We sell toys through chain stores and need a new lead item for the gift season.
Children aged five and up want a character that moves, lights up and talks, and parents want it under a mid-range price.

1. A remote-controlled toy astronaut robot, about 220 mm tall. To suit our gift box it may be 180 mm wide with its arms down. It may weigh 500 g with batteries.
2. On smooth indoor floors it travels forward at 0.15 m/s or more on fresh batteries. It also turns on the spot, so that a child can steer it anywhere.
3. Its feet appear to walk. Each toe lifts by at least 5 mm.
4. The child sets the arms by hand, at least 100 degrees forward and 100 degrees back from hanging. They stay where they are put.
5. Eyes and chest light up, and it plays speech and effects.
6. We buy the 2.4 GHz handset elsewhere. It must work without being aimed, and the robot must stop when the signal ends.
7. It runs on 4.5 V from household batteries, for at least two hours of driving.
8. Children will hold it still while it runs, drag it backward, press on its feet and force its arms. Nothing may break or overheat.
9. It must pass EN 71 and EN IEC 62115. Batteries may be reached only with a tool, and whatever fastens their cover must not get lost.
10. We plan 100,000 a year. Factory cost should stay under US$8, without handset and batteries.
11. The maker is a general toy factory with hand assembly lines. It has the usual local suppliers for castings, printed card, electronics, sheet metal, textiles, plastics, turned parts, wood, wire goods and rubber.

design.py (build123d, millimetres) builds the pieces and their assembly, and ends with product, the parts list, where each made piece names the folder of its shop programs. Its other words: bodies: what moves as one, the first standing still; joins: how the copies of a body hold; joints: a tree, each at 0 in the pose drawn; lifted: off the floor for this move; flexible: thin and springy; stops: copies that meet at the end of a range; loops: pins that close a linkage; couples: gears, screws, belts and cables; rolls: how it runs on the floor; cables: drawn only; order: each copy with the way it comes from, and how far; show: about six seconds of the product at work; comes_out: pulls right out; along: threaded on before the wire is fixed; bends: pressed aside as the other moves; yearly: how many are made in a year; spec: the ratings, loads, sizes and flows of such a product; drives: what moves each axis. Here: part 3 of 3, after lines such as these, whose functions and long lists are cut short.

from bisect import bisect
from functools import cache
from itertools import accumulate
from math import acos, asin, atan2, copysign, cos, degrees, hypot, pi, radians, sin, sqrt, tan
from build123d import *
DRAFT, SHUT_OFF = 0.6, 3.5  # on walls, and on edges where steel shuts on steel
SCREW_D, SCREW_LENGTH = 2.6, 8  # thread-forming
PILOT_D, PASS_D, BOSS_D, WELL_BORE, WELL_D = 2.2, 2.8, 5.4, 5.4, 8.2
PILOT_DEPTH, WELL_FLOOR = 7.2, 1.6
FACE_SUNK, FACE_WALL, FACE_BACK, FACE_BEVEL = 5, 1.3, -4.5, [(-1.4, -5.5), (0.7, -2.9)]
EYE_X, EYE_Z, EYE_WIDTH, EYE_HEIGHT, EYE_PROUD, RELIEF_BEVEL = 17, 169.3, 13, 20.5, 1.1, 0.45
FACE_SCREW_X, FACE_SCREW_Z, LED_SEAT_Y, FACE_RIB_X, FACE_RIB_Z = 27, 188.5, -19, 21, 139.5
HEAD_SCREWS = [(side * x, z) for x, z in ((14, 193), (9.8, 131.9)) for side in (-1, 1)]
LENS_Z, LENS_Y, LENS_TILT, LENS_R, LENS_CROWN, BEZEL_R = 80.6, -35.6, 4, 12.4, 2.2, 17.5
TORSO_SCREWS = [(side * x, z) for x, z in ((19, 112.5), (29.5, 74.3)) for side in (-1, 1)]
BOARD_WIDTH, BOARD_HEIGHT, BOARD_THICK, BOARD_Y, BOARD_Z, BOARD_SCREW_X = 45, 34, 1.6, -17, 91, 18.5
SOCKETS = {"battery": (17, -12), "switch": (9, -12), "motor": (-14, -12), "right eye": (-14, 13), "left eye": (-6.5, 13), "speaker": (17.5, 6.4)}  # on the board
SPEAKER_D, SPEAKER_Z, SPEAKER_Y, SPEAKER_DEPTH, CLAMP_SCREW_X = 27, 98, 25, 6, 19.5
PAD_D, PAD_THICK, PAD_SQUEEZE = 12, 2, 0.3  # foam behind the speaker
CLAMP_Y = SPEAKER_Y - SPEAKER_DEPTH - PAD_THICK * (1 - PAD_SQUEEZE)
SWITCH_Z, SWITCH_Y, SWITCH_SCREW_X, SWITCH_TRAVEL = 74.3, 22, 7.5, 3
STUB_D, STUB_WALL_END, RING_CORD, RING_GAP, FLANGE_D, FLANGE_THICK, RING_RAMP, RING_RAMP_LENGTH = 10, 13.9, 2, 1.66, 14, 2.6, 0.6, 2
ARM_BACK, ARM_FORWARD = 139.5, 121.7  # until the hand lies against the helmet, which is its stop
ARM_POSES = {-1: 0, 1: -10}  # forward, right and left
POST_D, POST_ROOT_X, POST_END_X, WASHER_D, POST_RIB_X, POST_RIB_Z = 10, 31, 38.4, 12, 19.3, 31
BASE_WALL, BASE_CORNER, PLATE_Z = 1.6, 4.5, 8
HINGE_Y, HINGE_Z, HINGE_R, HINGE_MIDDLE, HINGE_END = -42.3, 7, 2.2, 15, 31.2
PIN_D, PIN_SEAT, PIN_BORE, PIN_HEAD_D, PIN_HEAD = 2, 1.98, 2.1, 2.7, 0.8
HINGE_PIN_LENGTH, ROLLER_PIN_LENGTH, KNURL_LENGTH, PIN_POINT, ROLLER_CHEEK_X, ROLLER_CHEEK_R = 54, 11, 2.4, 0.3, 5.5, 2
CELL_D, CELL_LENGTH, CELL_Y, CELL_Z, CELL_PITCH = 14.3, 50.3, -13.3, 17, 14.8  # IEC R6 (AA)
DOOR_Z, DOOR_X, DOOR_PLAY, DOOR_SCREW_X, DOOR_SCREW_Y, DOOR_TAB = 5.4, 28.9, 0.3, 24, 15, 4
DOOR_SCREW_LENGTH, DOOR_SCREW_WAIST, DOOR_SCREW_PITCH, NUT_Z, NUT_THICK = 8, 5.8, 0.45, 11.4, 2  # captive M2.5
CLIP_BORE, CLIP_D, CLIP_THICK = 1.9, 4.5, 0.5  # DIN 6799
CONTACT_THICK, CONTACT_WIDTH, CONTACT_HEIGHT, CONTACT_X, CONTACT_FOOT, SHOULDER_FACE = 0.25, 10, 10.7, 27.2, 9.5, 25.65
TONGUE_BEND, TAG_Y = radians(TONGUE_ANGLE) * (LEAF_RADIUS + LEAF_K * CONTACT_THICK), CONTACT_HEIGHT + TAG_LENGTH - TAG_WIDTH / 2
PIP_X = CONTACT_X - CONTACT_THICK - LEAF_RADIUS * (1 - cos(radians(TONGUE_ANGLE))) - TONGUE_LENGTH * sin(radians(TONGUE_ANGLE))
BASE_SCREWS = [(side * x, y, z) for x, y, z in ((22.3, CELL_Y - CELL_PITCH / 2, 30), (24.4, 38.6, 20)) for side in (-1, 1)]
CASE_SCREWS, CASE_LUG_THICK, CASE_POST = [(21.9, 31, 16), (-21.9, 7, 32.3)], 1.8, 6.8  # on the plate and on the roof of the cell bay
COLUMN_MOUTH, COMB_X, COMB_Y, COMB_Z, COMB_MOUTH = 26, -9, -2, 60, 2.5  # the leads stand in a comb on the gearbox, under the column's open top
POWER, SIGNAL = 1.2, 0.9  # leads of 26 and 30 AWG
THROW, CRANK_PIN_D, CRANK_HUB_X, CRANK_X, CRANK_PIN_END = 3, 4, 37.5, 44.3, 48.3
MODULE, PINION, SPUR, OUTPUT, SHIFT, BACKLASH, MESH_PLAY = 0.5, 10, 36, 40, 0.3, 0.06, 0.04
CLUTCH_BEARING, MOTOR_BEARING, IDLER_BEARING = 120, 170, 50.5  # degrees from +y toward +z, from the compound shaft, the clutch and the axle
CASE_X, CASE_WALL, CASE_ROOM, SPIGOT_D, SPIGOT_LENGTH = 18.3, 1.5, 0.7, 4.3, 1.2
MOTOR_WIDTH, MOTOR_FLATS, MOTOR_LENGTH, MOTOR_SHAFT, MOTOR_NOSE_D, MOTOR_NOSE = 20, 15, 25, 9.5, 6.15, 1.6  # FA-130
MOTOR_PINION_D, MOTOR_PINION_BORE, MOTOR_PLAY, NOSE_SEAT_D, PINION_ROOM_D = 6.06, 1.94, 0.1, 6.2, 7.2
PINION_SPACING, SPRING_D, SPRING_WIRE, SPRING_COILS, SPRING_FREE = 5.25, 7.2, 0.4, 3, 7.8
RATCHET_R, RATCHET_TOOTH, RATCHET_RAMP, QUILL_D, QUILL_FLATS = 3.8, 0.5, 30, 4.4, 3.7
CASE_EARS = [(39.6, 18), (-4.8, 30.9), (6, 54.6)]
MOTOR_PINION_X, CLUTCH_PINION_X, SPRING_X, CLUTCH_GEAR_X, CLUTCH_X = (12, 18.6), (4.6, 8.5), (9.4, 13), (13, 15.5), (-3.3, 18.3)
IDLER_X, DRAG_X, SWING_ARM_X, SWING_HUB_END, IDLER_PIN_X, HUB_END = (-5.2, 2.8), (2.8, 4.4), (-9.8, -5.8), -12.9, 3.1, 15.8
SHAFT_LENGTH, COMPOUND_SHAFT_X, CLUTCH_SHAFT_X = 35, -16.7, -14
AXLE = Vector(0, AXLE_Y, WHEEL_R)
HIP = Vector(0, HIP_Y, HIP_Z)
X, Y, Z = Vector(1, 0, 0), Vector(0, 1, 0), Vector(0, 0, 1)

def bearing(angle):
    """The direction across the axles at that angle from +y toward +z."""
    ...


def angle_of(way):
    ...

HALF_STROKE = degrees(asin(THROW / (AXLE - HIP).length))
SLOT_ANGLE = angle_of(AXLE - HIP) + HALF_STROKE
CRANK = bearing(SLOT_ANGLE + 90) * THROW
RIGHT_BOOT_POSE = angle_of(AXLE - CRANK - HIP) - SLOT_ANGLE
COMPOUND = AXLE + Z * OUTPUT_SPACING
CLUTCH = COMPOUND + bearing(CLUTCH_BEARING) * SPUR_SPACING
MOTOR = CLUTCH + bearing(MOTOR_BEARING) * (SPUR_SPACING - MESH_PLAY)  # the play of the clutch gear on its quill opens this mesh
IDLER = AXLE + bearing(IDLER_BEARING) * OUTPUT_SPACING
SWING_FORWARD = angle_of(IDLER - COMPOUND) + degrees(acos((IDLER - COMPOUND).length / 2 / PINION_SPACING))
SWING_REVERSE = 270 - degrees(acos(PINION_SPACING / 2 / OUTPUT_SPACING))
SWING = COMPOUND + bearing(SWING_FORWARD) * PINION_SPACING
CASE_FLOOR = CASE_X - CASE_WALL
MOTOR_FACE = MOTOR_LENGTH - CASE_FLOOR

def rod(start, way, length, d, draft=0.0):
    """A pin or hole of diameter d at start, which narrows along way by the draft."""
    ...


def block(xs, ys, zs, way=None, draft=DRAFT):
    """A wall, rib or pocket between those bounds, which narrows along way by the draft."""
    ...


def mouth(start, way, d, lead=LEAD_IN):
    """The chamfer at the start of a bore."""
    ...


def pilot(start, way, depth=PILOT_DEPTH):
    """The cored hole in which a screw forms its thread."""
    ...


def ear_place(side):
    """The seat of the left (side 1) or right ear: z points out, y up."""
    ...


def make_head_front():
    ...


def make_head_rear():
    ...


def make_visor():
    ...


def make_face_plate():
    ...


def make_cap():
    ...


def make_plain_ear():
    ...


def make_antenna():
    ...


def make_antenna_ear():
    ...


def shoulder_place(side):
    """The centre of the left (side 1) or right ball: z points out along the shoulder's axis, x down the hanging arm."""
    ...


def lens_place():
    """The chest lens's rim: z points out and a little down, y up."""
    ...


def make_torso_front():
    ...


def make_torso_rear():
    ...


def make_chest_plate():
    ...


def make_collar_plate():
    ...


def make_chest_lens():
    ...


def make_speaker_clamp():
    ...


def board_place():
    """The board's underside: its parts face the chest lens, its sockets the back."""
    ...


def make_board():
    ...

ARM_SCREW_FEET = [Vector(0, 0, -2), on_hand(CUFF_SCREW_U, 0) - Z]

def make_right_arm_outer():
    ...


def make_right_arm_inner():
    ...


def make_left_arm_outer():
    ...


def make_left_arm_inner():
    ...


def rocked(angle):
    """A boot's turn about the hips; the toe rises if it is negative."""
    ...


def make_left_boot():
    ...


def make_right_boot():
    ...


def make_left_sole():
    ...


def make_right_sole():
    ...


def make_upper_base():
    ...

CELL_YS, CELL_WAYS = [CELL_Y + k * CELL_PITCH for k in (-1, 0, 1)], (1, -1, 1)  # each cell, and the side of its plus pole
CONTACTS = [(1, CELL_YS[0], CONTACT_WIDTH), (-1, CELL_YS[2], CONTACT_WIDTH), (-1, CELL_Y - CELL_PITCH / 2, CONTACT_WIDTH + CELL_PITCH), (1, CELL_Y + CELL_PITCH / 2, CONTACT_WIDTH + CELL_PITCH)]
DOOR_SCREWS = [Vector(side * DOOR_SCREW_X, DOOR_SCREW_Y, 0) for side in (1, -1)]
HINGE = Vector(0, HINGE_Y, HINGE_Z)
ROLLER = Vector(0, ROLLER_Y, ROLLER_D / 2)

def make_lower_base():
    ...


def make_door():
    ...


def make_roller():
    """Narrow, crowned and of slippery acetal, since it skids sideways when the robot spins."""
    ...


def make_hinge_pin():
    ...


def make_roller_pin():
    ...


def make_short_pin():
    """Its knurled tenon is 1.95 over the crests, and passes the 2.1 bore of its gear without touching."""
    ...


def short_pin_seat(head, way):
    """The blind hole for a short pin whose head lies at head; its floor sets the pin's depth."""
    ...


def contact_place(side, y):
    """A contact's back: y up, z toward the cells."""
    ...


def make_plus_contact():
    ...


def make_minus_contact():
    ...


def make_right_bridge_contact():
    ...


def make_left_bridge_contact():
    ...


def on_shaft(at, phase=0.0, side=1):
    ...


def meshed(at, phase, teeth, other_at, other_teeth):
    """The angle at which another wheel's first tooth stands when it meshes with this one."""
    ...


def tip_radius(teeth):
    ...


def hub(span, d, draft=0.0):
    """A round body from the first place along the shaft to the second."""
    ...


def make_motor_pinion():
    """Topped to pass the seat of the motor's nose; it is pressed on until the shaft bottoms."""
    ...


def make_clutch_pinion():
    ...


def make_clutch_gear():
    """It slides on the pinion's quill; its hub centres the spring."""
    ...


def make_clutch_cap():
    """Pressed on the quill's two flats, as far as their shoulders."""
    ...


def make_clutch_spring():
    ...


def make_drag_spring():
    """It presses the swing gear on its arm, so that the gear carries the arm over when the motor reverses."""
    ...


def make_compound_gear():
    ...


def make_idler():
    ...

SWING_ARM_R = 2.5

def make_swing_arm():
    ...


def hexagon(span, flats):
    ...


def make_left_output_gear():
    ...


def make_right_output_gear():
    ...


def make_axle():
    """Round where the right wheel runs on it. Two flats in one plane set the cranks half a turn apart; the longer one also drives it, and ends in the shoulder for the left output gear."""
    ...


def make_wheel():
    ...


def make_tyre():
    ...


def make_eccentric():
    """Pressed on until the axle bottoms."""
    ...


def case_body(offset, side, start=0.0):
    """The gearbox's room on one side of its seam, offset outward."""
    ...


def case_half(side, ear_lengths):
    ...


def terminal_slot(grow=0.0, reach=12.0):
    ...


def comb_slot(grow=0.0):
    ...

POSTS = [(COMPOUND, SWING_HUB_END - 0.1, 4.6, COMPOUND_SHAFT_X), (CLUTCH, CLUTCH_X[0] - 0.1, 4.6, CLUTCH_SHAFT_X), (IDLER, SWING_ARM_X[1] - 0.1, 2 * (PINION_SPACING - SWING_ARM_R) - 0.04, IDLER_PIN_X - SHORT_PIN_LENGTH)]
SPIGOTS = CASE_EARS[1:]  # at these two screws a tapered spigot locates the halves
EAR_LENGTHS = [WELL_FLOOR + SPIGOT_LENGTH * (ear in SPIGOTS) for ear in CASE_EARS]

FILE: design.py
def make_gearbox_right():
    reverse_stop = COMPOUND + bearing(SWING_REVERSE) * PINION_SPACING + bearing(SWING_REVERSE + 90) * (SWING_ARM_R + 1.5)
    with BuildPart() as case:
        add(case_half(-1, EAR_LENGTHS))
        add([rod(at + X * top, -X, CASE_FLOOR + top + 0.2, d, -DRAFT) for at, top, d, _ in POSTS])
        add(rod(IDLER + X * (IDLER_X[0] - 0.2), -X, 1, 3.8))
        add(rod(reverse_stop + X * (SWING_ARM_X[1] - 0.1), -X, CASE_FLOOR + SWING_ARM_X[1], 2.96, -DRAFT))
        for at, top, _, foot in POSTS[:2]:
            add([rod(at + X * foot, X, 2.9, PIN_SEAT), rod(at + X * (foot + 2.9), X, 9, PIN_D + 0.04, -DRAFT), mouth(at + X * top, -X, PIN_BORE + 0.1, 0.3)], mode=Mode.SUBTRACT)
        add(short_pin_seat(IDLER + X * IDLER_PIN_X, -X), mode=Mode.SUBTRACT)
        add([rod(at - X * CASE_X, X, CASE_X + foot - 1.2, 2.4, DRAFT) for at, _, _, foot in POSTS[1:]], mode=Mode.SUBTRACT)
        # A mast with a comb holds the four leads upright while the upper base comes down
        add(block((COMB_X - 1.5, 0), (COMB_Y + COMB_MOUTH / 2 + 0.15, COMB_Y + COMB_MOUTH / 2 + 1.7), (MOTOR.Z + 4, COMB_Z), -X) - case_body(0.7, -1, -1))
        add(block((COMB_X - 1.5, 0), (COMB_Y - COMB_MOUTH / 2 - 1.7, COMB_Y + COMB_MOUTH / 2 + 1.7), (COMB_Z - 1.2, COMB_Z + 1.2), -X))
        add([rod((1, y, z), -X, 5, PASS_D) for y, z in CASE_EARS] + [rod((0, y, z), -X, SPIGOT_LENGTH + 0.1, SPIGOT_D + 0.06, 10) for y, z in SPIGOTS], mode=Mode.SUBTRACT)
        add([rod(MOTOR - X * 15, -X, 5, 10.1), terminal_slot(), comb_slot()], mode=Mode.SUBTRACT)
    return case.part


def pinion_room():
    """Behind the seat of the motor's nose, cored from outside."""
    return rod(MOTOR + X * (MOTOR_FACE + MOTOR_NOSE + 0.3), X, 12, PINION_ROOM_D, -SHUT_OFF)


def clutch_pocket(offset):
    return rod(CLUTCH + X * (CASE_FLOOR - 0.1 + offset / 2), X, CLUTCH_X[1] + 0.3 - CASE_FLOOR + offset / 2, 2 * (RATCHET_R + 0.6 + offset), DRAFT)


SHAFT_TIPS = [COMPOUND + X * (COMPOUND_SHAFT_X + SHAFT_LENGTH), CLUTCH + X * (CLUTCH_SHAFT_X + SHAFT_LENGTH)]


def make_gearbox_left():
    seat = MOTOR + X * (MOTOR_FACE + MOTOR_PLAY)
    with BuildPart() as case:
        add(case_half(1, [PILOT_DEPTH + 1.3 + WELL_FLOOR - length for length in EAR_LENGTHS]))
        add([rod((0, y, z), -X, SPIGOT_LENGTH, SPIGOT_D, 10) for y, z in SPIGOTS])
        add([rod(COMPOUND + X * (HUB_END + 0.2), X, 1.4, 5), clutch_pocket(CASE_WALL), *(rod(tip + X * 1.3, -X, 2.8, 5) for tip in SHAFT_TIPS)])
        add(clutch_pocket(0), mode=Mode.SUBTRACT)
        # A collar on two ribs takes the motor's nose and stops its face; it is open toward the clutch gear
        add(rod(seat, X, CASE_FLOOR + 0.2 - seat.X, PINION_ROOM_D + 2.6, -SHUT_OFF) - rod(CLUTCH, X, CASE_FLOOR + 1, 2 * tip_radius(SPUR) + 0.9, DRAFT))
        add([on_shaft(MOTOR, MOTOR_BEARING) * block((0, 1.3), (way * (PINION_ROOM_D / 2 + 0.6), way * (MOTOR_WIDTH / 2 + 0.7)), (seat.X, CASE_FLOOR + 0.2), Z, -DRAFT) for way in (-1, 1)])
        add([rod(seat, X, 3, NOSE_SEAT_D), mouth(seat, X, NOSE_SEAT_D), pinion_room()], mode=Mode.SUBTRACT)
        add([rod(tip + X * 0.1, -X, 5, PIN_D + 0.05) for tip in SHAFT_TIPS] + [mouth(at + X * (face + 0.2), X, PIN_D + 0.05, 0.6) for at, face in ((COMPOUND, HUB_END), (CLUTCH, CLUTCH_X[1]))], mode=Mode.SUBTRACT)
        add([pilot((WELL_FLOOR - length, y, z), X) for (y, z), length in zip(CASE_EARS, EAR_LENGTHS)], mode=Mode.SUBTRACT)
    return case.part


# ---------------------------------------------------------------- Bought parts

def pan_screw(d, length, point, washer=0.0):
    """A cross-recessed pan head on z = 0, the shank toward -z."""
    r, head, high = d / 2, 0.95 * d, 0.83 * d
    rim = [(washer / 2, 0), (washer / 2, 0.6), (head, 0.6)] if washer else [(head, 0)]
    with BuildPart() as screw:
        with BuildSketch(Plane.XZ):
            Polygon((0, -length), (r - point / 2, -length), (r, point - length), (r, 0), *rim, (head, 0.55 * high), (0.66 * head, high), (0, high), align=None)
        revolve(axis=Axis.Z)
        with Locations((0, 0, high)):
            Box(d, 0.2 * d, high, mode=Mode.SUBTRACT)
            Box(0.2 * d, d, high, mode=Mode.SUBTRACT)
    return screw.part


def make_screw():
    return pan_screw(SCREW_D, SCREW_LENGTH, 0.8 * SCREW_D)


def make_switch_screw():
    return pan_screw(2.2, 6.5, 1.76)


def make_hip_screw():
    return pan_screw(SCREW_D, SCREW_LENGTH, 0.8 * SCREW_D, WASHER_D)


def make_door_screw():
    with BuildPart() as screw:
        add(pan_screw(2.5, DOOR_SCREW_LENGTH, 0.3))
        add(hub((0, -DOOR_SCREW_WAIST), 3) - hub((0, -DOOR_SCREW_WAIST), CLIP_BORE), mode=Mode.SUBTRACT)
    return screw.part


def make_retaining_clip():
    with BuildPart() as clip:
        add(hub((0, CLIP_THICK), CLIP_D))
        add([hub((0, 1), CLIP_BORE), block((0, CLIP_D), (-0.82, 0.82), (0, 1))], mode=Mode.SUBTRACT)
    return clip.part


def make_door_nut():
    with BuildPart() as nut:
        add(hexagon((0, NUT_THICK), 5))
        Cylinder(1.25, 6, mode=Mode.SUBTRACT)
    return nut.part


def make_gear_shaft():
    with BuildPart() as pin:
        add(hub((0, SHAFT_LENGTH), PIN_D))
        chamfer(edges().filter_by(GeomType.CIRCLE), 0.2)
    return pin.part


def make_friction_ring():
    with BuildPart() as ring:
        Torus((STUB_D + RING_CORD) / 2, RING_CORD / 2)
    return ring.part


def make_cell():
    with BuildPart() as cell:
        add(hub((0, CELL_LENGTH - 1.2), CELL_D))
        chamfer(edges().filter_by(GeomType.CIRCLE), 0.4)
        add(hub((0, CELL_LENGTH), 5.1))
    return cell.part


TERMINAL_X, TERMINAL_END, TERMINAL_PITCH = -14, 12.5, 6

def make_motor_can():
    with BuildPart() as can:
        with BuildSketch(Plane.XY.offset(-CASE_FLOOR)):
            Circle(MOTOR_WIDTH / 2)
            Rectangle(MOTOR_FLATS, 30, mode=Mode.INTERSECT)
        extrude(amount=MOTOR_LENGTH)
        add([hub((-CASE_FLOOR - 2, 0), 10), hub((0, MOTOR_FACE + MOTOR_NOSE), MOTOR_NOSE_D)])
        add([block((7, TERMINAL_END), (way * TERMINAL_PITCH / 2 - 0.15, way * TERMINAL_PITCH / 2 + 0.15), (TERMINAL_X - 1, TERMINAL_X + 1)) for way in (-1, 1)])
        add([hub((-CASE_FLOOR - 1, 20), PIN_D + 0.04), hub((-CASE_FLOOR + 3, MOTOR_FACE - 1), 13)], mode=Mode.SUBTRACT)
    return can.part


def make_motor_rotor():
    with BuildPart() as rotor:
        add([hub((-CASE_FLOOR - 0.9, MOTOR_FACE + MOTOR_SHAFT), PIN_D), hub((-CASE_FLOOR + 5, MOTOR_FACE - 4), 12.4), hub((-CASE_FLOOR + 3.1, MOTOR_FACE - 1.1), 4)])
    return rotor.part


def make_motor_capacitor():
    with BuildPart() as capacitor:
        add(rod((9.4, 0, TERMINAL_X + 1.5), X, 2, 4))
        add(rod((10.4, 0.15 - TERMINAL_PITCH / 2, TERMINAL_X + 0.4), Y, TERMINAL_PITCH - 0.3, 0.5))
    return capacitor.part


def make_eye_led():
    with BuildPart() as led:
        add([hub((0, 1), 5.8), hub((1, 6.1), 5)])
        with Locations((0, 0, 6.1)):
            Sphere(2.5)
        with Locations((-1.25, 0, -2), (1.25, 0, -2)):
            Box(0.5, 0.5, 4)
    return led.part


def make_speaker():
    with BuildPart() as speaker:
        with BuildSketch(Plane.XZ):
            Polygon((0, -1.4), (0, -SPEAKER_DEPTH), (7, -SPEAKER_DEPTH), (7, -3.6), (SPEAKER_D / 2, -2.4), (SPEAKER_D / 2, 0), (SPEAKER_D / 2 - 1.5, 0), (5, -1.6), align=None)
        revolve(axis=Axis.Z)
        with Locations((-2.5, 10, -3.2), (2.5, 10, -3.2)):  # solder pads
            Box(2.4, 3, 1.2)
    return speaker.part


def make_speaker_pad():
    with BuildPart() as pad:
        add(hub((-SPEAKER_DEPTH, -SPEAKER_DEPTH - PAD_THICK), PAD_D))
    return pad.part


def make_switch_body():
    with BuildPart() as switch:
        add([block((-9.8, 9.8), (-2.9, 2.9), (-0.4, 0)), block((-5, 5), (-2.9, 2.9), (-5.4, 0))])
        add([block((x - 0.2, x + 0.2), (-0.6, 0.6), (-8.4, -5)) for x in (-3, 0, 3)])
        add([rod((way * SWITCH_SCREW_X, 0, -1), Z, 2, 2.3) for way in (-1, 1)], mode=Mode.SUBTRACT)
        add([block((-1.5 - SWITCH_TRAVEL / 2, 1.5 + SWITCH_TRAVEL / 2), (-1.55, 1.55), (-1, 1)), block((-4.4, 4.4), (-2.2, 2.2), (-3, -0.6))], mode=Mode.SUBTRACT)
    return switch.part


def make_switch_slider():
    with BuildPart() as slider:
        add([block((-1.5, 1.5), (-1.5, 1.5), (-1, 10)), block((-2.6, 2.6), (-2.15, 2.15), (-2.98, -0.62))])
    return slider.part


def plug_body(grow):
    """JST PH, two poles, with its key."""
    return block((-2.4 - grow, 2.4 + grow), (-1.6 - grow, 1.6 + grow), (1.2, 7)) + block((-0.5 - grow, 0.5 + grow), (0, 2.25 + grow), (2, 7))


def make_socket():
    with BuildPart() as socket:
        add(block((-2.95, 2.95), (-2.25, 2.25), (0, 6)))
        add(plug_body(-0.01), mode=Mode.SUBTRACT)
        add(block((-0.49, 0.49), (2, 3), (2, 7)), mode=Mode.SUBTRACT)
    return socket.part


def make_plug():
    with BuildPart() as plug:
        add([plug_body(0), block((-2.9, 2.9), (-2.25, 2.25), (6.4, 8))])
    return plug.part


# ---------------------------------------------------------------- Assembly

def aimed(at, way, across=None):
    """A place whose z points along way."""
    return Plane(origin=at, x_dir=across, z_dir=way).location


RIGHT_BOOT = rocked(RIGHT_BOOT_POSE)
ARMS = {side: shoulder_place(side) * Rot(0, 0, -side * pose) for side, pose in ARM_POSES.items()}
SPEAKER = aimed((0, SPEAKER_Y, SPEAKER_Z), Y, -X)
SWITCH = aimed((0, SWITCH_Y, SWITCH_Z), Y, -X)
SOCKET_PLACES = {name: board_place() * Pos(x, y, 0) * Rot(0, 180, 0) for name, (x, y) in SOCKETS.items()}
LEDS = [aimed((side * EYE_X, LED_SEAT_Y + 1, EYE_Z), -Y, X) for side in (-1, 1)]

AXLE_PHASE = angle_of(CRANK)
COMPOUND_PHASE = meshed(AXLE, AXLE_PHASE, OUTPUT, COMPOUND, PINION)
CLUTCH_PHASE = meshed(COMPOUND, COMPOUND_PHASE, SPUR, CLUTCH, PINION)
MOTOR_PHASE = meshed(CLUTCH, CLUTCH_PHASE, SPUR, MOTOR, PINION)
SWING_PHASE = meshed(COMPOUND, COMPOUND_PHASE, PINION, SWING, PINION)
IDLER_PHASE = meshed(SWING, SWING_PHASE, PINION, IDLER, PINION)
RIGHT_PHASE = meshed(IDLER, IDLER_PHASE, PINION, AXLE, OUTPUT)

if __name__ == "__main__":
    screw, switch_screw, hip_screw = make_screw(), make_switch_screw(), make_hip_screw()
    wheel, tyre, eccentric, idler, shaft = make_wheel(), make_tyre(), make_eccentric(), make_idler(), make_gear_shaft()
    cell, ring, led, socket, plug = make_cell(), make_friction_ring(), make_eye_led(), make_socket(), make_plug()
    short_pin, door_screw, clip, nut = make_short_pin(), make_door_screw(), make_retaining_clip(), make_door_nut()
    wheel_places = [on_shaft(AXLE, AXLE_PHASE), on_shaft(AXLE, RIGHT_PHASE, -1)]
    assembly = Compound(children=[
        make_lower_base(),  # Lower base-1
        make_upper_base(),  # Upper base-1
        make_door(),  # Door-1
        aimed(HINGE + X * HINGE_END, X) * make_hinge_pin(),  # Hinge pin-1
        aimed(ROLLER, X) * make_roller(),  # Roller-1
        aimed(ROLLER + X * ROLLER_CHEEK_X, X) * make_roller_pin(),  # Roller pin-1
        *[aimed(at + Z * DOOR_Z, -Z) * door_screw for at in DOOR_SCREWS],  # Door screw
        *[Pos(at + Z * PLATE_Z) * clip for at in DOOR_SCREWS],  # Retaining clip
        *[Pos(at + Z * NUT_Z) * nut for at in DOOR_SCREWS],  # Door nut
        contact_place(*CONTACTS[0][:2]) * make_plus_contact(),  # Plus contact-1
        contact_place(*CONTACTS[1][:2]) * make_minus_contact(),  # Minus contact-1
        contact_place(*CONTACTS[2][:2]) * make_right_bridge_contact(),  # Right bridge contact-1
        contact_place(*CONTACTS[3][:2]) * make_left_bridge_contact(),  # Left bridge contact-1
        *[aimed((way * (PIP_X - CELL_LENGTH), y, CELL_Z), X * way) * cell for y, way in zip(CELL_YS, CELL_WAYS)],  # Cell
        make_gearbox_right(),  # Gearbox right-1
        make_gearbox_left(),  # Gearbox left-1
        on_shaft(MOTOR, MOTOR_BEARING) * make_motor_can(),  # Motor can-1
        on_shaft(MOTOR) * make_motor_rotor(),  # Motor rotor-1
        on_shaft(MOTOR, MOTOR_BEARING) * make_motor_capacitor(),  # Motor capacitor-1
        on_shaft(MOTOR, MOTOR_PHASE) * make_motor_pinion(),  # Motor pinion-1
        *[on_shaft(tip - X * SHAFT_LENGTH) * shaft for tip in SHAFT_TIPS],  # Gear shaft
        on_shaft(CLUTCH, CLUTCH_PHASE) * make_clutch_gear(),  # Clutch gear-1
        on_shaft(CLUTCH, CLUTCH_PHASE) * make_clutch_pinion(),  # Clutch pinion-1
        on_shaft(CLUTCH, CLUTCH_PHASE) * make_clutch_cap(),  # Clutch cap-1
        on_shaft(CLUTCH + X * SPRING_X[0]) * make_clutch_spring(),  # Clutch spring-1
        on_shaft(COMPOUND, COMPOUND_PHASE) * make_compound_gear(),  # Compound gear-1
        on_shaft(COMPOUND, SWING_FORWARD) * make_swing_arm(),  # Swing arm-1
        aimed(SWING + X * DRAG_X[1], X) * short_pin,  # Short pin-1
        aimed(IDLER + X * IDLER_PIN_X, X) * short_pin,  # Short pin-2
        on_shaft(SWING + X * DRAG_X[0]) * make_drag_spring(),  # Drag spring-1
        *[on_shaft(at, phase) * idler for at, phase in ((SWING, SWING_PHASE), (IDLER, IDLER_PHASE))],  # Idler
        wheel_places[0] * make_left_output_gear(),  # Left output gear-1
        wheel_places[1] * make_right_output_gear(),  # Right output gear-1
        wheel_places[0] * make_axle(),  # Axle-1
        *[place * wheel for place in wheel_places],  # Wheel
        *[place * tyre for place in wheel_places],  # Tyre
        *[on_shaft(AXLE, AXLE_PHASE + turn, side) * eccentric for side, turn in ((1, 0), (-1, 180))],  # Eccentric
        make_left_boot(),  # Left boot-1
        make_left_sole(),  # Left sole-1
        RIGHT_BOOT * make_right_boot(),  # Right boot-1
        RIGHT_BOOT * make_right_sole(),  # Right sole-1
        *[aimed(HIP + X * (side * POST_END_X), X * side) * hip_screw for side in (1, -1)],  # Hip screw
        make_torso_front(),  # Torso front-1
        make_torso_rear(),  # Torso rear-1
        make_chest_plate(),  # Chest plate-1
        make_collar_plate(),  # Collar plate-1
        lens_place() * make_chest_lens(),  # Chest lens-1
        board_place() * make_board(),  # Board-1
        *[place * socket for place in SOCKET_PLACES.values()],  # Socket
        *[place * plug for place in SOCKET_PLACES.values()],  # Plug
        SPEAKER * make_speaker(),  # Speaker-1
        SPEAKER * make_speaker_pad(),  # Speaker pad-1
        aimed((0, CLAMP_Y, SPEAKER_Z), -Y, X) * make_speaker_clamp(),  # Speaker clamp-1
        SWITCH * make_switch_body(),  # Switch body-1
        SWITCH * Pos(SWITCH_TRAVEL / 2, 0, 0) * make_switch_slider(),  # Switch slider-1
        *[aimed((side * SWITCH_SCREW_X, SWITCH_Y - 0.4, SWITCH_Z), -Y) * switch_screw for side in (-1, 1)],  # Switch screw
        ARMS[-1] * make_right_arm_outer(),  # Right arm outer-1
        ARMS[-1] * make_right_arm_inner(),  # Right arm inner-1
        ARMS[1] * make_left_arm_outer(),  # Left arm outer-1
        ARMS[1] * make_left_arm_inner(),  # Left arm inner-1
        *[ARMS[side] * Pos(0, 0, -STUB_WALL_END - RING_GAP / 2) * ring for side in (-1, 1)],  # Friction ring
        make_head_front(),  # Head front-1
        make_head_rear(),  # Head rear-1
        make_visor(),  # Visor-1
        make_face_plate(),  # Face plate-1
        *[place * led for place in LEDS],  # Eye LED
        make_cap(),  # Cap-1
        ear_place(1) * make_plain_ear(),  # Plain ear-1
        ear_place(-1) * make_antenna_ear(),  # Antenna ear-1
        make_antenna(),  # Antenna-1
        *[aimed((-length, y, z), -X) * screw for (y, z), length in zip(CASE_EARS, EAR_LENGTHS)],  # Screw
        *[aimed((x, y, z - WELL_FLOOR), -Z) * screw for x, y, z in BASE_SCREWS],  # Screw
        *[aimed((x, WELL_FLOOR, z), Y) * screw for x, z in HEAD_SCREWS + TORSO_SCREWS],  # Screw
        *[aimed((side * FACE_SCREW_X, FACE_BACK, FACE_SCREW_Z), Y) * screw for side in (-1, 1)],  # Screw
        *[aimed((side * BOARD_SCREW_X, BOARD_Y + BOARD_THICK, BOARD_Z), Y) * screw for side in (-1, 1)],  # Screw
        *[ARMS[side] * aimed(foot - Z * WELL_FLOOR, -Z) * screw for side in (-1, 1) for foot in ARM_SCREW_FEET],  # Screw
        *[aimed((x, y, z + CASE_LUG_THICK), Z) * screw for x, y, z in CASE_SCREWS],  # Screw
        *[aimed((side * CLAMP_SCREW_X, CLAMP_Y - 1.6, SPEAKER_Z), -Y) * screw for side in (-1, 1)],  # Screw
    ])


# ---------------------------------------------------------------- Product

CREAM, TURQUOISE, RED, WHITE = "#ecd9a8 plastic", "#12a9cf plastic", "#e01b24 plastic", "#f0eef0 plastic"
GREEN, GREY, BLACK = "#0b7a32 clear plastic", "#d8d2c8 plastic", "#2a2a2a plastic"
MADE = [("ABS", CREAM, ["Head front", "Head rear", "Torso front", "Torso rear", "Upper base"]),
        ("ABS", TURQUOISE, ["Cap", "Chest plate", "Collar plate", "Right arm outer", "Right arm inner", "Left arm outer", "Left arm inner", "Left boot", "Right boot"]),
        ("ABS", RED, ["Plain ear", "Antenna ear", "Antenna"]),
        ("PC", GREEN, ["Visor", "Chest lens"]),
        ("ABS", WHITE, ["Face plate", "Left sole", "Right sole"]),  # the face plate is unpigmented, so that the eyes glow
        ("ABS", GREY, ["Lower base"]),
        ("PC-ABS", GREY, ["Door"]),
        ("ABS", BLACK, ["Gearbox right", "Gearbox left", "Speaker clamp"]),
        ("acetal (POM)", WHITE, ["Clutch gear", "Compound gear", "Swing arm", "Left output gear", "Right output gear", "Wheel", "Eccentric"]),
        ("PA6", WHITE, ["Motor pinion", "Clutch pinion", "Clutch cap", "Idler"]),
        ("acetal (POM)", "dark grey plastic", ["Roller"]),
        ("TPE", "black rubber", ["Tyre"]),
        ("spring steel", "nickel", ["Plus contact", "Minus contact", "Right bridge contact", "Left bridge contact"]),
        ("cold-heading steel C10C", "zinc steel", ["Axle", "Hinge pin", "Roller pin", "Short pin"]),
        ("spring steel", "steel", ["Clutch spring", "Drag spring"]),
        ("FR4", "green", ["Board"])]
MOTOR_NAME = "brushed DC motor, 130 size with knurled shaft, 4.5 V 0.35 A, 6000 rpm at 1 mN m, stalling at 2.6 mN m"
SWITCH_NAME = "mini slide switch, 1 pole, ears at 15 mm, 30 V 1 A"
BOUGHT = {
    "Screw": {"bought": "TAPPING 2.6x8"},
    "Switch screw": {"bought": "TAPPING 2.2x6.5"},
    "Hip screw": {"bought": "washer-head tapping screw 2.6 x 8, washer 12", "material": "steel", "finish": "zinc steel", "grams": 1, "threads": [{"male": True, "d": SCREW_D, "pitch": -1.17, "from": [0, 0, 0], "to": [0, 0, -SCREW_LENGTH]}]},
    "Door screw": {"bought": "captive pan-head screw M2.5 x 8, waisted", "material": "steel", "finish": "zinc steel", "grams": 0.4,
                   "threads": [{"male": True, "d": 2.5, "pitch": DOOR_SCREW_PITCH, "from": [0, 0, -DOOR_SCREW_WAIST], "to": [0, 0, -DOOR_SCREW_LENGTH]}]},
    "Retaining clip": {"bought": "DIN6799 1.9"},
    "Door nut": {"bought": "ISO4032 M2.5"},
    "Gear shaft": {"bought": "ISO2338 2x35"},
    "Friction ring": {"bought": "O-ring 10 x 2, silicone 40 Shore A", "material": "silicone", "finish": "black rubber", "grams": 0.14},
    "Cell": {"bought": "CELL AA"},
    "Eye LED": {"bought": "LED 5"},
    "Motor can": {"bought": MOTOR_NAME, "material": "steel", "finish": "zinc steel", "grams": 11},
    "Motor rotor": {"bought": MOTOR_NAME, "material": "steel", "finish": "steel", "grams": 6},
    "Motor capacitor": {"bought": "ceramic disc capacitor 100 nF 50 V", "material": "ceramic", "finish": "#c8782a plastic", "grams": 0.2},
    "Speaker": {"bought": "loudspeaker 27 mm, 32 ohm 0.25 W", "material": "steel", "finish": "zinc steel", "grams": 6},
    "Speaker pad": {"bought": "self-adhesive foam pad 12 x 2", "material": "foam", "finish": "black rubber", "grams": 0.03},
    "Switch body": {"bought": SWITCH_NAME, "material": "steel", "finish": "zinc steel", "grams": 0.9},
    "Switch slider": {"bought": SWITCH_NAME, "material": "PA6", "finish": BLACK, "grams": 0.2},
    "Socket": {"bought": "JST PH board socket B2B-PH-K, 2 poles, 2 A", "material": "PA6", "finish": WHITE, "grams": 0.2},
    "Plug": {"bought": "JST PH plug PHR-2, 2 poles, 2 A", "material": "PA6", "finish": WHITE, "grams": 0.2},
}


def copies(name, first, last):
    return [f"{name}-{k}" for k in range(first, last + 1)]


def put(names, way=None, travel=60, **more):
    """A step of the order of assembly."""
    return {"put": [names] if isinstance(names, str) else names, **({"from": list(way), "travel": travel} if way else {}), **more}


def hinge(name, on, at, axis=X, **more):
    return {"name": name, "type": "hinge", "on": on, "moves": name, "at": list(at), "axis": list(axis), **more}


def lead(d, colour, *points):
    """A wire through points, each followed by its direction there."""
    return {"d": d, "finish": f"{colour} plastic", "through": [["frame", list(at), list(way)] for at, way in zip(points[::2], points[1::2])]}


def pole(socket, side):
    """Where a wire enters a plug."""
    return SOCKET_PLACES[socket].position + Vector(side, 8, 0)


def combed(k):
    """Where the kth lead passes up through the comb."""
    return (COMB_X + (k + 0.6) * 1.5 * POWER, COMB_Y, COMB_Z - 2), Z, (COMB_X + (k + 0.6) * 1.5 * POWER, COMB_Y, COMB_Z + 4), Z


def arm_steps(name, side, first_screw, ring):
    inward = -Plane(ARMS[side]).z_dir
    return {"group": name, "steps": [put(f"{name.capitalize()} outer-1"), put(f"{name.capitalize()} inner-1", inward, 30), put(copies("Screw", first_screw, first_screw + 1), inward, 30), put(ring, inward, 12)]}


DOOR_SWING = 185.5  # until it lies against the toe
SCREW_TURNS = round((DOOR_Z + DOOR_SCREW_WAIST - PLATE_Z - CLIP_THICK) / DOOR_SCREW_PITCH * 360)  # until its thread meets the clip, 0.7 clear of the nut
DOOR_SCREW_JOINTS = ["left door screw", "right door screw"]
CONTACT_COPIES = ["Plus contact-1", "Minus contact-1", "Right bridge contact-1", "Left bridge contact-1"]
TAG_Z = CONTACT_FOOT + TAG_Y
TERMINALS = [(on_shaft(MOTOR, MOTOR_BEARING) * Pos(TERMINAL_END, way * TERMINAL_PITCH / 2, TERMINAL_X)).position for way in (-1, 1)]
SHOULDER_AXES = {side: Plane(ARMS[side]).z_dir * -side for side in (-1, 1)}
ARM_RANGES = {side: [-ARM_BACK - pose, ARM_FORWARD - pose] for side, pose in ARM_POSES.items()}
TURNS = (SPUR / PINION, OUTPUT / PINION)

product = {
    "name": "Remote-controlled toy astronaut robot",
    "yearly": 100000,
    "pieces": {**{name: {"folder": name.lower().replace(" ", "_"), "material": material, "finish": finish, **({"flexible": True} if "contact" in name else {})} for material, finish, names in MADE for name in names}, **BOUGHT},
    "bodies": {
        "frame": ["Lower base-1"],
        "left wheel": ["Axle-1", "Left output gear-1", "Wheel-1", "Tyre-1", "Eccentric-1", "Eccentric-2"],
        "right wheel": ["Right output gear-1", "Wheel-2", "Tyre-2"],
        "compound gear": ["Compound gear-1"],
        "clutch": ["Clutch pinion-1", "Clutch spring-1", "Clutch gear-1", "Clutch cap-1"],  # the gear lifts and turns on the rest while the ratchet slips
        "rotor": ["Motor rotor-1", "Motor pinion-1"],
        "swing arm": ["Swing arm-1", "Short pin-1", "Drag spring-1"],
        "swing gear": ["Idler-1"],
        "idler": ["Idler-2"],
        "left boot": ["Left boot-1", "Left sole-1"],
        "right boot": ["Right boot-1", "Right sole-1"],
        "right arm": ["Right arm inner-1", "Right arm outer-1", "Friction ring-1", "Screw-20", "Screw-21"],
        "left arm": ["Left arm inner-1", "Left arm outer-1", "Friction ring-2", "Screw-22", "Screw-23"],
        "door": ["Door-1", "Roller pin-1", "Retaining clip-1", "Retaining clip-2"],
        "roller": ["Roller-1"],
        "left door screw": ["Door screw-1"],
        "right door screw": ["Door screw-2"],
        "switch": ["Switch slider-1"],
    },
    "joins": [
        ["Cap-1", "Head front-1", "glue"], ["Cap-1", "Head rear-1", "glue"], ["Antenna-1", "Antenna ear-1", "glue"],
        ["Chest plate-1", "Torso front-1", "glue"], ["Collar plate-1", "Torso front-1", "glue"], ["Chest lens-1", "Torso front-1", "glue"],
        ["Left sole-1", "Left boot-1", "glue"], ["Right sole-1", "Right boot-1", "glue"],
        *([led, "Face plate-1", "glue"] for led in copies("Eye LED", 1, 2)),
        ["Speaker pad-1", "Speaker-1", "glue"],
        *([f"Socket-{k}", "Board-1", "solder"] for k in range(1, 7)),  # by two pins through the board, which aren't drawn
        *([f"Plug-{k}", f"Socket-{k}", "press"] for k in range(1, 7)),  # a friction lock that a hand pulls
        ["Motor capacitor-1", "Motor can-1", "solder"], ["Motor pinion-1", "Motor rotor-1", "press"],
        *([pin, "Gearbox right-1", "press"] for pin in ("Gear shaft-1", "Gear shaft-2", "Short pin-2")), ["Short pin-1", "Swing arm-1", "press"], ["Clutch cap-1", "Clutch pinion-1", "press"],
        *([part, "Axle-1", "press"] for part in ("Eccentric-1", "Eccentric-2")),
        ["Wheel-1", "Left output gear-1", "press"], ["Wheel-2", "Right output gear-1", "press"], ["Tyre-1", "Wheel-1", "press"], ["Tyre-2", "Wheel-2", "press"],
        ["Hinge pin-1", "Lower base-1", "press"], *([nut, "Lower base-1", "press"] for nut in copies("Door nut", 1, 2)), ["Roller pin-1", "Door-1", "press"],
        *([contact, "Lower base-1", "press"] for contact in CONTACT_COPIES),  # held by their barbs
    ],
    "joints": [
        hinge("left wheel", "frame", AXLE), hinge("right wheel", "frame", AXLE),
        hinge("compound gear", "frame", COMPOUND), hinge("clutch", "frame", CLUTCH), hinge("rotor", "frame", MOTOR), hinge("idler", "frame", IDLER),
        hinge("swing arm", "frame", COMPOUND, range=[0, SWING_REVERSE - SWING_FORWARD], holds_by="load"),  # the drag spring's friction carries it over, and tooth force keeps it on its stop
        hinge("swing gear", "swing arm", SWING),
        hinge("left boot", "frame", HIP + X * POST_END_X, range=[-2 * HALF_STROKE, 0]),
        hinge("right boot", "frame", HIP - X * POST_END_X, range=[-2 * HALF_STROKE - RIGHT_BOOT_POSE, -RIGHT_BOOT_POSE]),
        hinge("right arm", "frame", ARMS[-1].position, SHOULDER_AXES[-1], range=ARM_RANGES[-1], holds_by=["Friction ring-1", "Torso front-1"]),
        hinge("left arm", "frame", ARMS[1].position, SHOULDER_AXES[1], range=ARM_RANGES[1], holds_by=["Friction ring-2", "Torso front-1"]),
        hinge("door", "frame", HINGE, -X, range=[0, DOOR_SWING], after=dict.fromkeys(DOOR_SCREW_JOINTS, SCREW_TURNS), lifted=True, holds_by="hand"),
        # Each screw comes out of its nut in the base, and stays in the door behind its clip
        *({"name": name, "type": "screw", "on": "frame", "moves": name, "at": list(at + Z * DOOR_Z), "axis": [0, 0, -1], "pitch": DOOR_SCREW_PITCH, "range": [0, SCREW_TURNS], "lifted": True, "comes_out": True}
          for name, at in zip(DOOR_SCREW_JOINTS, DOOR_SCREWS)),
        hinge("roller", "door", ROLLER),
        {"name": "switch", "type": "slide", "on": "frame", "moves": "switch", "at": list(SWITCH.position), "axis": [1, 0, 0], "range": [0, SWITCH_TRAVEL]},
    ],
    "stops": [
        {"joint": "swing arm", "at": 0, "between": ["Swing arm-1", "Gearbox right-1"]}, {"joint": "swing arm", "at": SWING_REVERSE - SWING_FORWARD, "between": ["Swing arm-1", "Gearbox right-1"]},
        *({"joint": f"{name} arm", "at": end, "between": [f"{name.capitalize()} arm inner-1", stop]} for name, side in (("right", -1), ("left", 1)) for end, stop in zip(ARM_RANGES[side], ("Head rear-1", "Visor-1"))),
        *({"joint": f"{name} boot", "at": end - pose, "between": [f"{name.capitalize()} boot-1", "Upper base-1"]} for name, pose in (("left", 0), ("right", RIGHT_BOOT_POSE)) for end in (-2 * HALF_STROKE, 0)),
        *({"joint": name, "at": SCREW_TURNS, "between": [f"Door screw-{k}", f"Retaining clip-{k}"]} for k, name in enumerate(DOOR_SCREW_JOINTS, 1)),
        {"joint": "door", "at": 0, "between": ["Door-1", "Lower base-1"]}, {"joint": "door", "at": DOOR_SWING, "between": ["Door-1", "Left sole-1"]},
        *({"joint": "switch", "at": end, "between": ["Switch slider-1", "Switch body-1"]} for end in (0, SWITCH_TRAVEL)),
    ],
    "loops": [
        {"between": ["left boot", "left wheel"], "type": "slot", "at": list(AXLE + CRANK + X * (CRANK_X + 2)), "axis": [1, 0, 0], "along": list(bearing(SLOT_ANGLE))},
        {"between": ["right boot", "left wheel"], "type": "slot", "at": list(AXLE - CRANK - X * (CRANK_X + 2)), "axis": [1, 0, 0], "along": list(bearing(SLOT_ANGLE + RIGHT_BOOT_POSE))},
    ],
    # As it runs forward. In reverse the swing gear leaves the idler for the right output gear, and the robot spins on the spot
    "couples": [
        {"follows": "compound gear", "drive": "left wheel", "ratio": -TURNS[1], "between": ["Compound gear-1", "Left output gear-1"]},
        {"follows": "clutch", "drive": "compound gear", "ratio": -TURNS[0], "between": ["Clutch pinion-1", "Compound gear-1"]},
        {"follows": "rotor", "drive": "clutch", "ratio": -TURNS[0], "between": ["Motor pinion-1", "Clutch gear-1"]},
        {"follows": "swing gear", "drive": "compound gear", "ratio": -1, "between": ["Idler-1", "Compound gear-1"]},
        {"follows": "idler", "drive": "swing gear", "ratio": -1, "between": ["Idler-2", "Idler-1"]},
        {"follows": "right wheel", "drive": "idler", "ratio": -1 / TURNS[1], "between": ["Right output gear-1", "Idler-2"]},
    ],
    # 1 mN m at 6000 rpm through 51.84 : 1 at 70%. The peak is where the ratchet slips: 1.3 mN m at the motor, half of its stall torque
    "drives": [{"joint": "left wheel", "by": ["Motor can-1", "Motor rotor-1"], "rated": 0.035, "peak": 0.05, "speed": 690, "brake": False}],
    "rolls": {"along": [0, -1, 0], "wheels": [["left wheel", "Tyre-1"], ["right wheel", "Tyre-2"], ["roller", "Roller-1"]], "driven_by": "left wheel"},
    "bends": [["Right bridge contact-1", "Cell-1"], ["Left bridge contact-1", "Cell-2"], ["Minus contact-1", "Cell-3"]],
    # Supply: three AA cells in series, 4.5 V, 1 A at most, from the plus and minus contacts to the battery plug. The plus pole
    # passes the slide switch (switch plug), which stops everything, then a 1.1 A resettable fuse and a MOSFET against reversed cells.
    # Motor, 0.35 A running, 0.43 A when the ratchet slips and 0.76 A jammed: H-bridge of four MOSFETs (4 A), motor plug, 26 AWG up the column.
    # The controller reads that current on a shunt, and stops the motor after a second above 0.5 A.
    # Speaker, 0.04 A at rest and 0.1 A at its peaks: voice chip and transistor, speaker plug. Eye LEDs, 10 mA each: controller pins and resistors, eye plugs, through the neck.
    # 3.3 V, 20 mA, from a regulator: the 2.4 GHz receiver with its printed aerial, the only sensor. It and the chest LED sit on the board.
    "cables": [
        lead(POWER, "red", (CONTACT_X - CONTACT_THICK, CELL_YS[0], TAG_Z), -X, (13, -19, 39), (-0.6, 0.6, 0.7), *combed(3), (6, 1.5, 74), (1, 0.5, 0.4), (15, 0, 78), (1, -0.7, 0.3), pole("battery", 1), -Y),
        lead(POWER, "black", (CONTACT_THICK - CONTACT_X, CELL_YS[2], TAG_Z), (1, -0.5, -0.7), (-22.6, -4, 28.6), (0.3, -1, 0), (-14, -10.5, 30), (1, -0.5, 0.5), (-6, -11, 43), (0.2, 0.3, 1),
             *combed(2), (4, -0.6, 75), (1, 0.4, 0.3), (13, -1.4, 78), (1, -0.6, 0.3), pole("battery", -1), -Y),
        lead(POWER, "yellow", TERMINALS[0], (0.1, -0.5, 1), *combed(0), (-12, 0, 75), (-0.5, -0.2, 1), pole("motor", -1), -Y),
        lead(POWER, "blue", TERMINALS[1], (0.3, -1, 0.7), (-10, -9, 47), (0.4, 0.3, 1), *combed(1), (-10, 0, 75), (-0.5, -0.2, 1), pole("motor", 1), -Y),
        # The leads of switch and speaker lie in a loop, so that they are plugged with the back beside the robot
        *(lead(POWER, "red", (x, SWITCH_Y - 8.4, SWITCH_Z), -Y, (x - 4, 6 + side, 85), Z, (x + 4, 7 + side, 93), X, (x + 11, 7 + side, 86), -Z, pole("switch", side), -Y) for x, side in ((-3, -1), (0, 1))),
        *(lead(SIGNAL, "white", (2.5 * side, SPEAKER_Y - 3.8, SPEAKER_Z + 10), -Y, (8, 12 + side, 107 + side), (1, -0.2, -0.5), (14 + side, 11, 95), -Z, (17.5 + side, 7, 87), (0.6, -1, 0), (19.5 + side, 1, 93), (-0.1, -0.3, 1), pole("speaker", side), -Y)
          for side in (-1, 1)),
        *(lead(SIGNAL, colour, (side * EYE_X + leg * 1.25, LED_SEAT_Y + 5, EYE_Z), Y, (side * 9 + leg, -3, 155), (-0.4 * side, 0.2, -1), (side * 2 + leg * 0.7, 1, 130), -Z, (side * 2 + leg * 0.7, 1, 115), -Z, pole(eye_name, leg), -Y)
          for side, eye_name in ((-1, "right eye"), (1, "left eye")) for leg, colour in ((-1, "green"), (1, "black"))),
    ],
    # Motor, lamps, switch and speaker go in with their leads on. The battery lead is soldered to the two tags, 6 above the bay's roof, once the contacts
    # are in, and is pushed into the comb with the motor's. The torso is closed face down in a nest that carries base, head and arms, with the back in a nest beside it.
    "order": [
        {"group": "motor", "steps": [put(["Motor can-1", "Motor rotor-1"]), put("Motor pinion-1", X, 10), put("Motor capacitor-1", X, 10)]},
        {"group": "swing", "steps": [put("Swing arm-1"), put("Idler-1", X, 12), put("Drag spring-1", X, 12), put("Short pin-1", X, 15)]},
        {"group": "clutch", "steps": [put("Clutch pinion-1"), put("Clutch spring-1", X, 12), put("Clutch gear-1", X, 12), put("Clutch cap-1", X, 8)]},
        {"group": "axle", "steps": [put("Axle-1"), put("Left output gear-1", X, 45)]},
        {"group": "left wheel", "steps": [put("Wheel-1"), put("Tyre-1", -X, 15)]},
        {"group": "right wheel", "steps": [put("Wheel-2"), put("Tyre-2", X, 15)]},
        {"group": "drive", "steps": [
            put("Gearbox right-1"), put(copies("Gear shaft", 1, 2), X, 40), put("@swing", X, 40), put("Right output gear-1", X), put("Idler-2", X, 30), put("Short pin-2", X, 30), put("@motor", X, 45),
            put("Compound gear-1", X, 30), put("@axle", X, 70), put("@clutch", X, 30), put("Gearbox left-1", X, 50), put(copies("Screw", 1, 3), -X, 30),
            put("@left wheel", X, 20), put("@right wheel", -X, 20), put("Eccentric-1", X, 15), put("Eccentric-2", -X, 15)]},
        {"group": "door", "steps": [put("Door-1"), put("Roller-1", -Z, 15), put("Roller pin-1", X, 40), put(copies("Door screw", 1, 2), -Z, 12), put(copies("Retaining clip", 1, 2), -X, 4)]},
        {"group": "left boot", "steps": [put("Left boot-1"), put("Left sole-1", -Z, 20)]},
        {"group": "right boot", "steps": [put("Right boot-1"), put("Right sole-1", bearing(RIGHT_BOOT_POSE - 90), 20)]},
        {"group": "head", "steps": [
            put("Head front-1"), put("Visor-1", Y), put("Face plate-1", Y), put(copies("Screw", 16, 17), Y, 30), put(copies("Eye LED", 1, 2), Y, 40), put(["Plain ear-1", "Antenna ear-1"], Y, 40),
            put("Head rear-1", Y), put(copies("Screw", 8, 11), Y, 50), put("Antenna-1", Z, 30), put("Cap-1", Z)]},
        arm_steps("right arm", -1, 20, "Friction ring-1"), arm_steps("left arm", 1, 22, "Friction ring-2"),
        {"group": "board", "steps": [put("Board-1"), put(copies("Socket", 1, 6), Y, 10)]},
        {"group": "chest", "steps": [put("Torso front-1"), put("Chest lens-1", bearing(LENS_TILT), 50), put(["Chest plate-1", "Collar plate-1"], -Y, 30), put("@board", Y, 30), put(copies("Screw", 18, 19), Y, 30)]},
        {"group": "back", "steps": [put("Torso rear-1"), put("Speaker-1", -Y, 40), put("Speaker pad-1", -Y, 30), put("Speaker clamp-1", -Y, 30), put(copies("Screw", 26, 27), -Y, 30),
                                    put(["Switch body-1", "Switch slider-1"], -Y, 40), put(copies("Switch screw", 1, 2), -Y, 30)]},
        put("Lower base-1"), put(CONTACT_COPIES, -Z, 30), put(copies("Door nut", 1, 2), Z, 20),
        put("@drive", Z), put(copies("Screw", 24, 25), Z, 50), put("Upper base-1", Z, 70), put(copies("Screw", 4, 7), -Z, 35),
        put(copies("Cell", 1, 3), -Z, 30), put("@door", -Z, 20), put("Hinge pin-1", X, 70),  # the cells really go in last, through the door
        put("@chest", -Y), put("@left boot", X), put("@right boot", -X), put("Hip screw-1", X, 30), put("Hip screw-2", -X, 30),
        put("@head", Y, 70), put("@right arm", Y), put("@left arm", Y), put(copies("Plug", 1, 6), Y, 30), put("@back", Y), put(copies("Screw", 12, 15), Y, 45),
    ],
    "show": [
        {"light": True, "seconds": 0.5},
        {"move": {"left wheel": 720}, "seconds": 2, "steady": True},
        {"move": {"right arm": 90, "left arm": -45}, "seconds": 1},
        {"move": {"left wheel": 1440}, "seconds": 2, "steady": True},
        {"move": {"right arm": -70, "left arm": 55}, "seconds": 1},
    ],
    "spec": {"grams": 380, "size": [None, None, 220], "volts": 4.5},
}
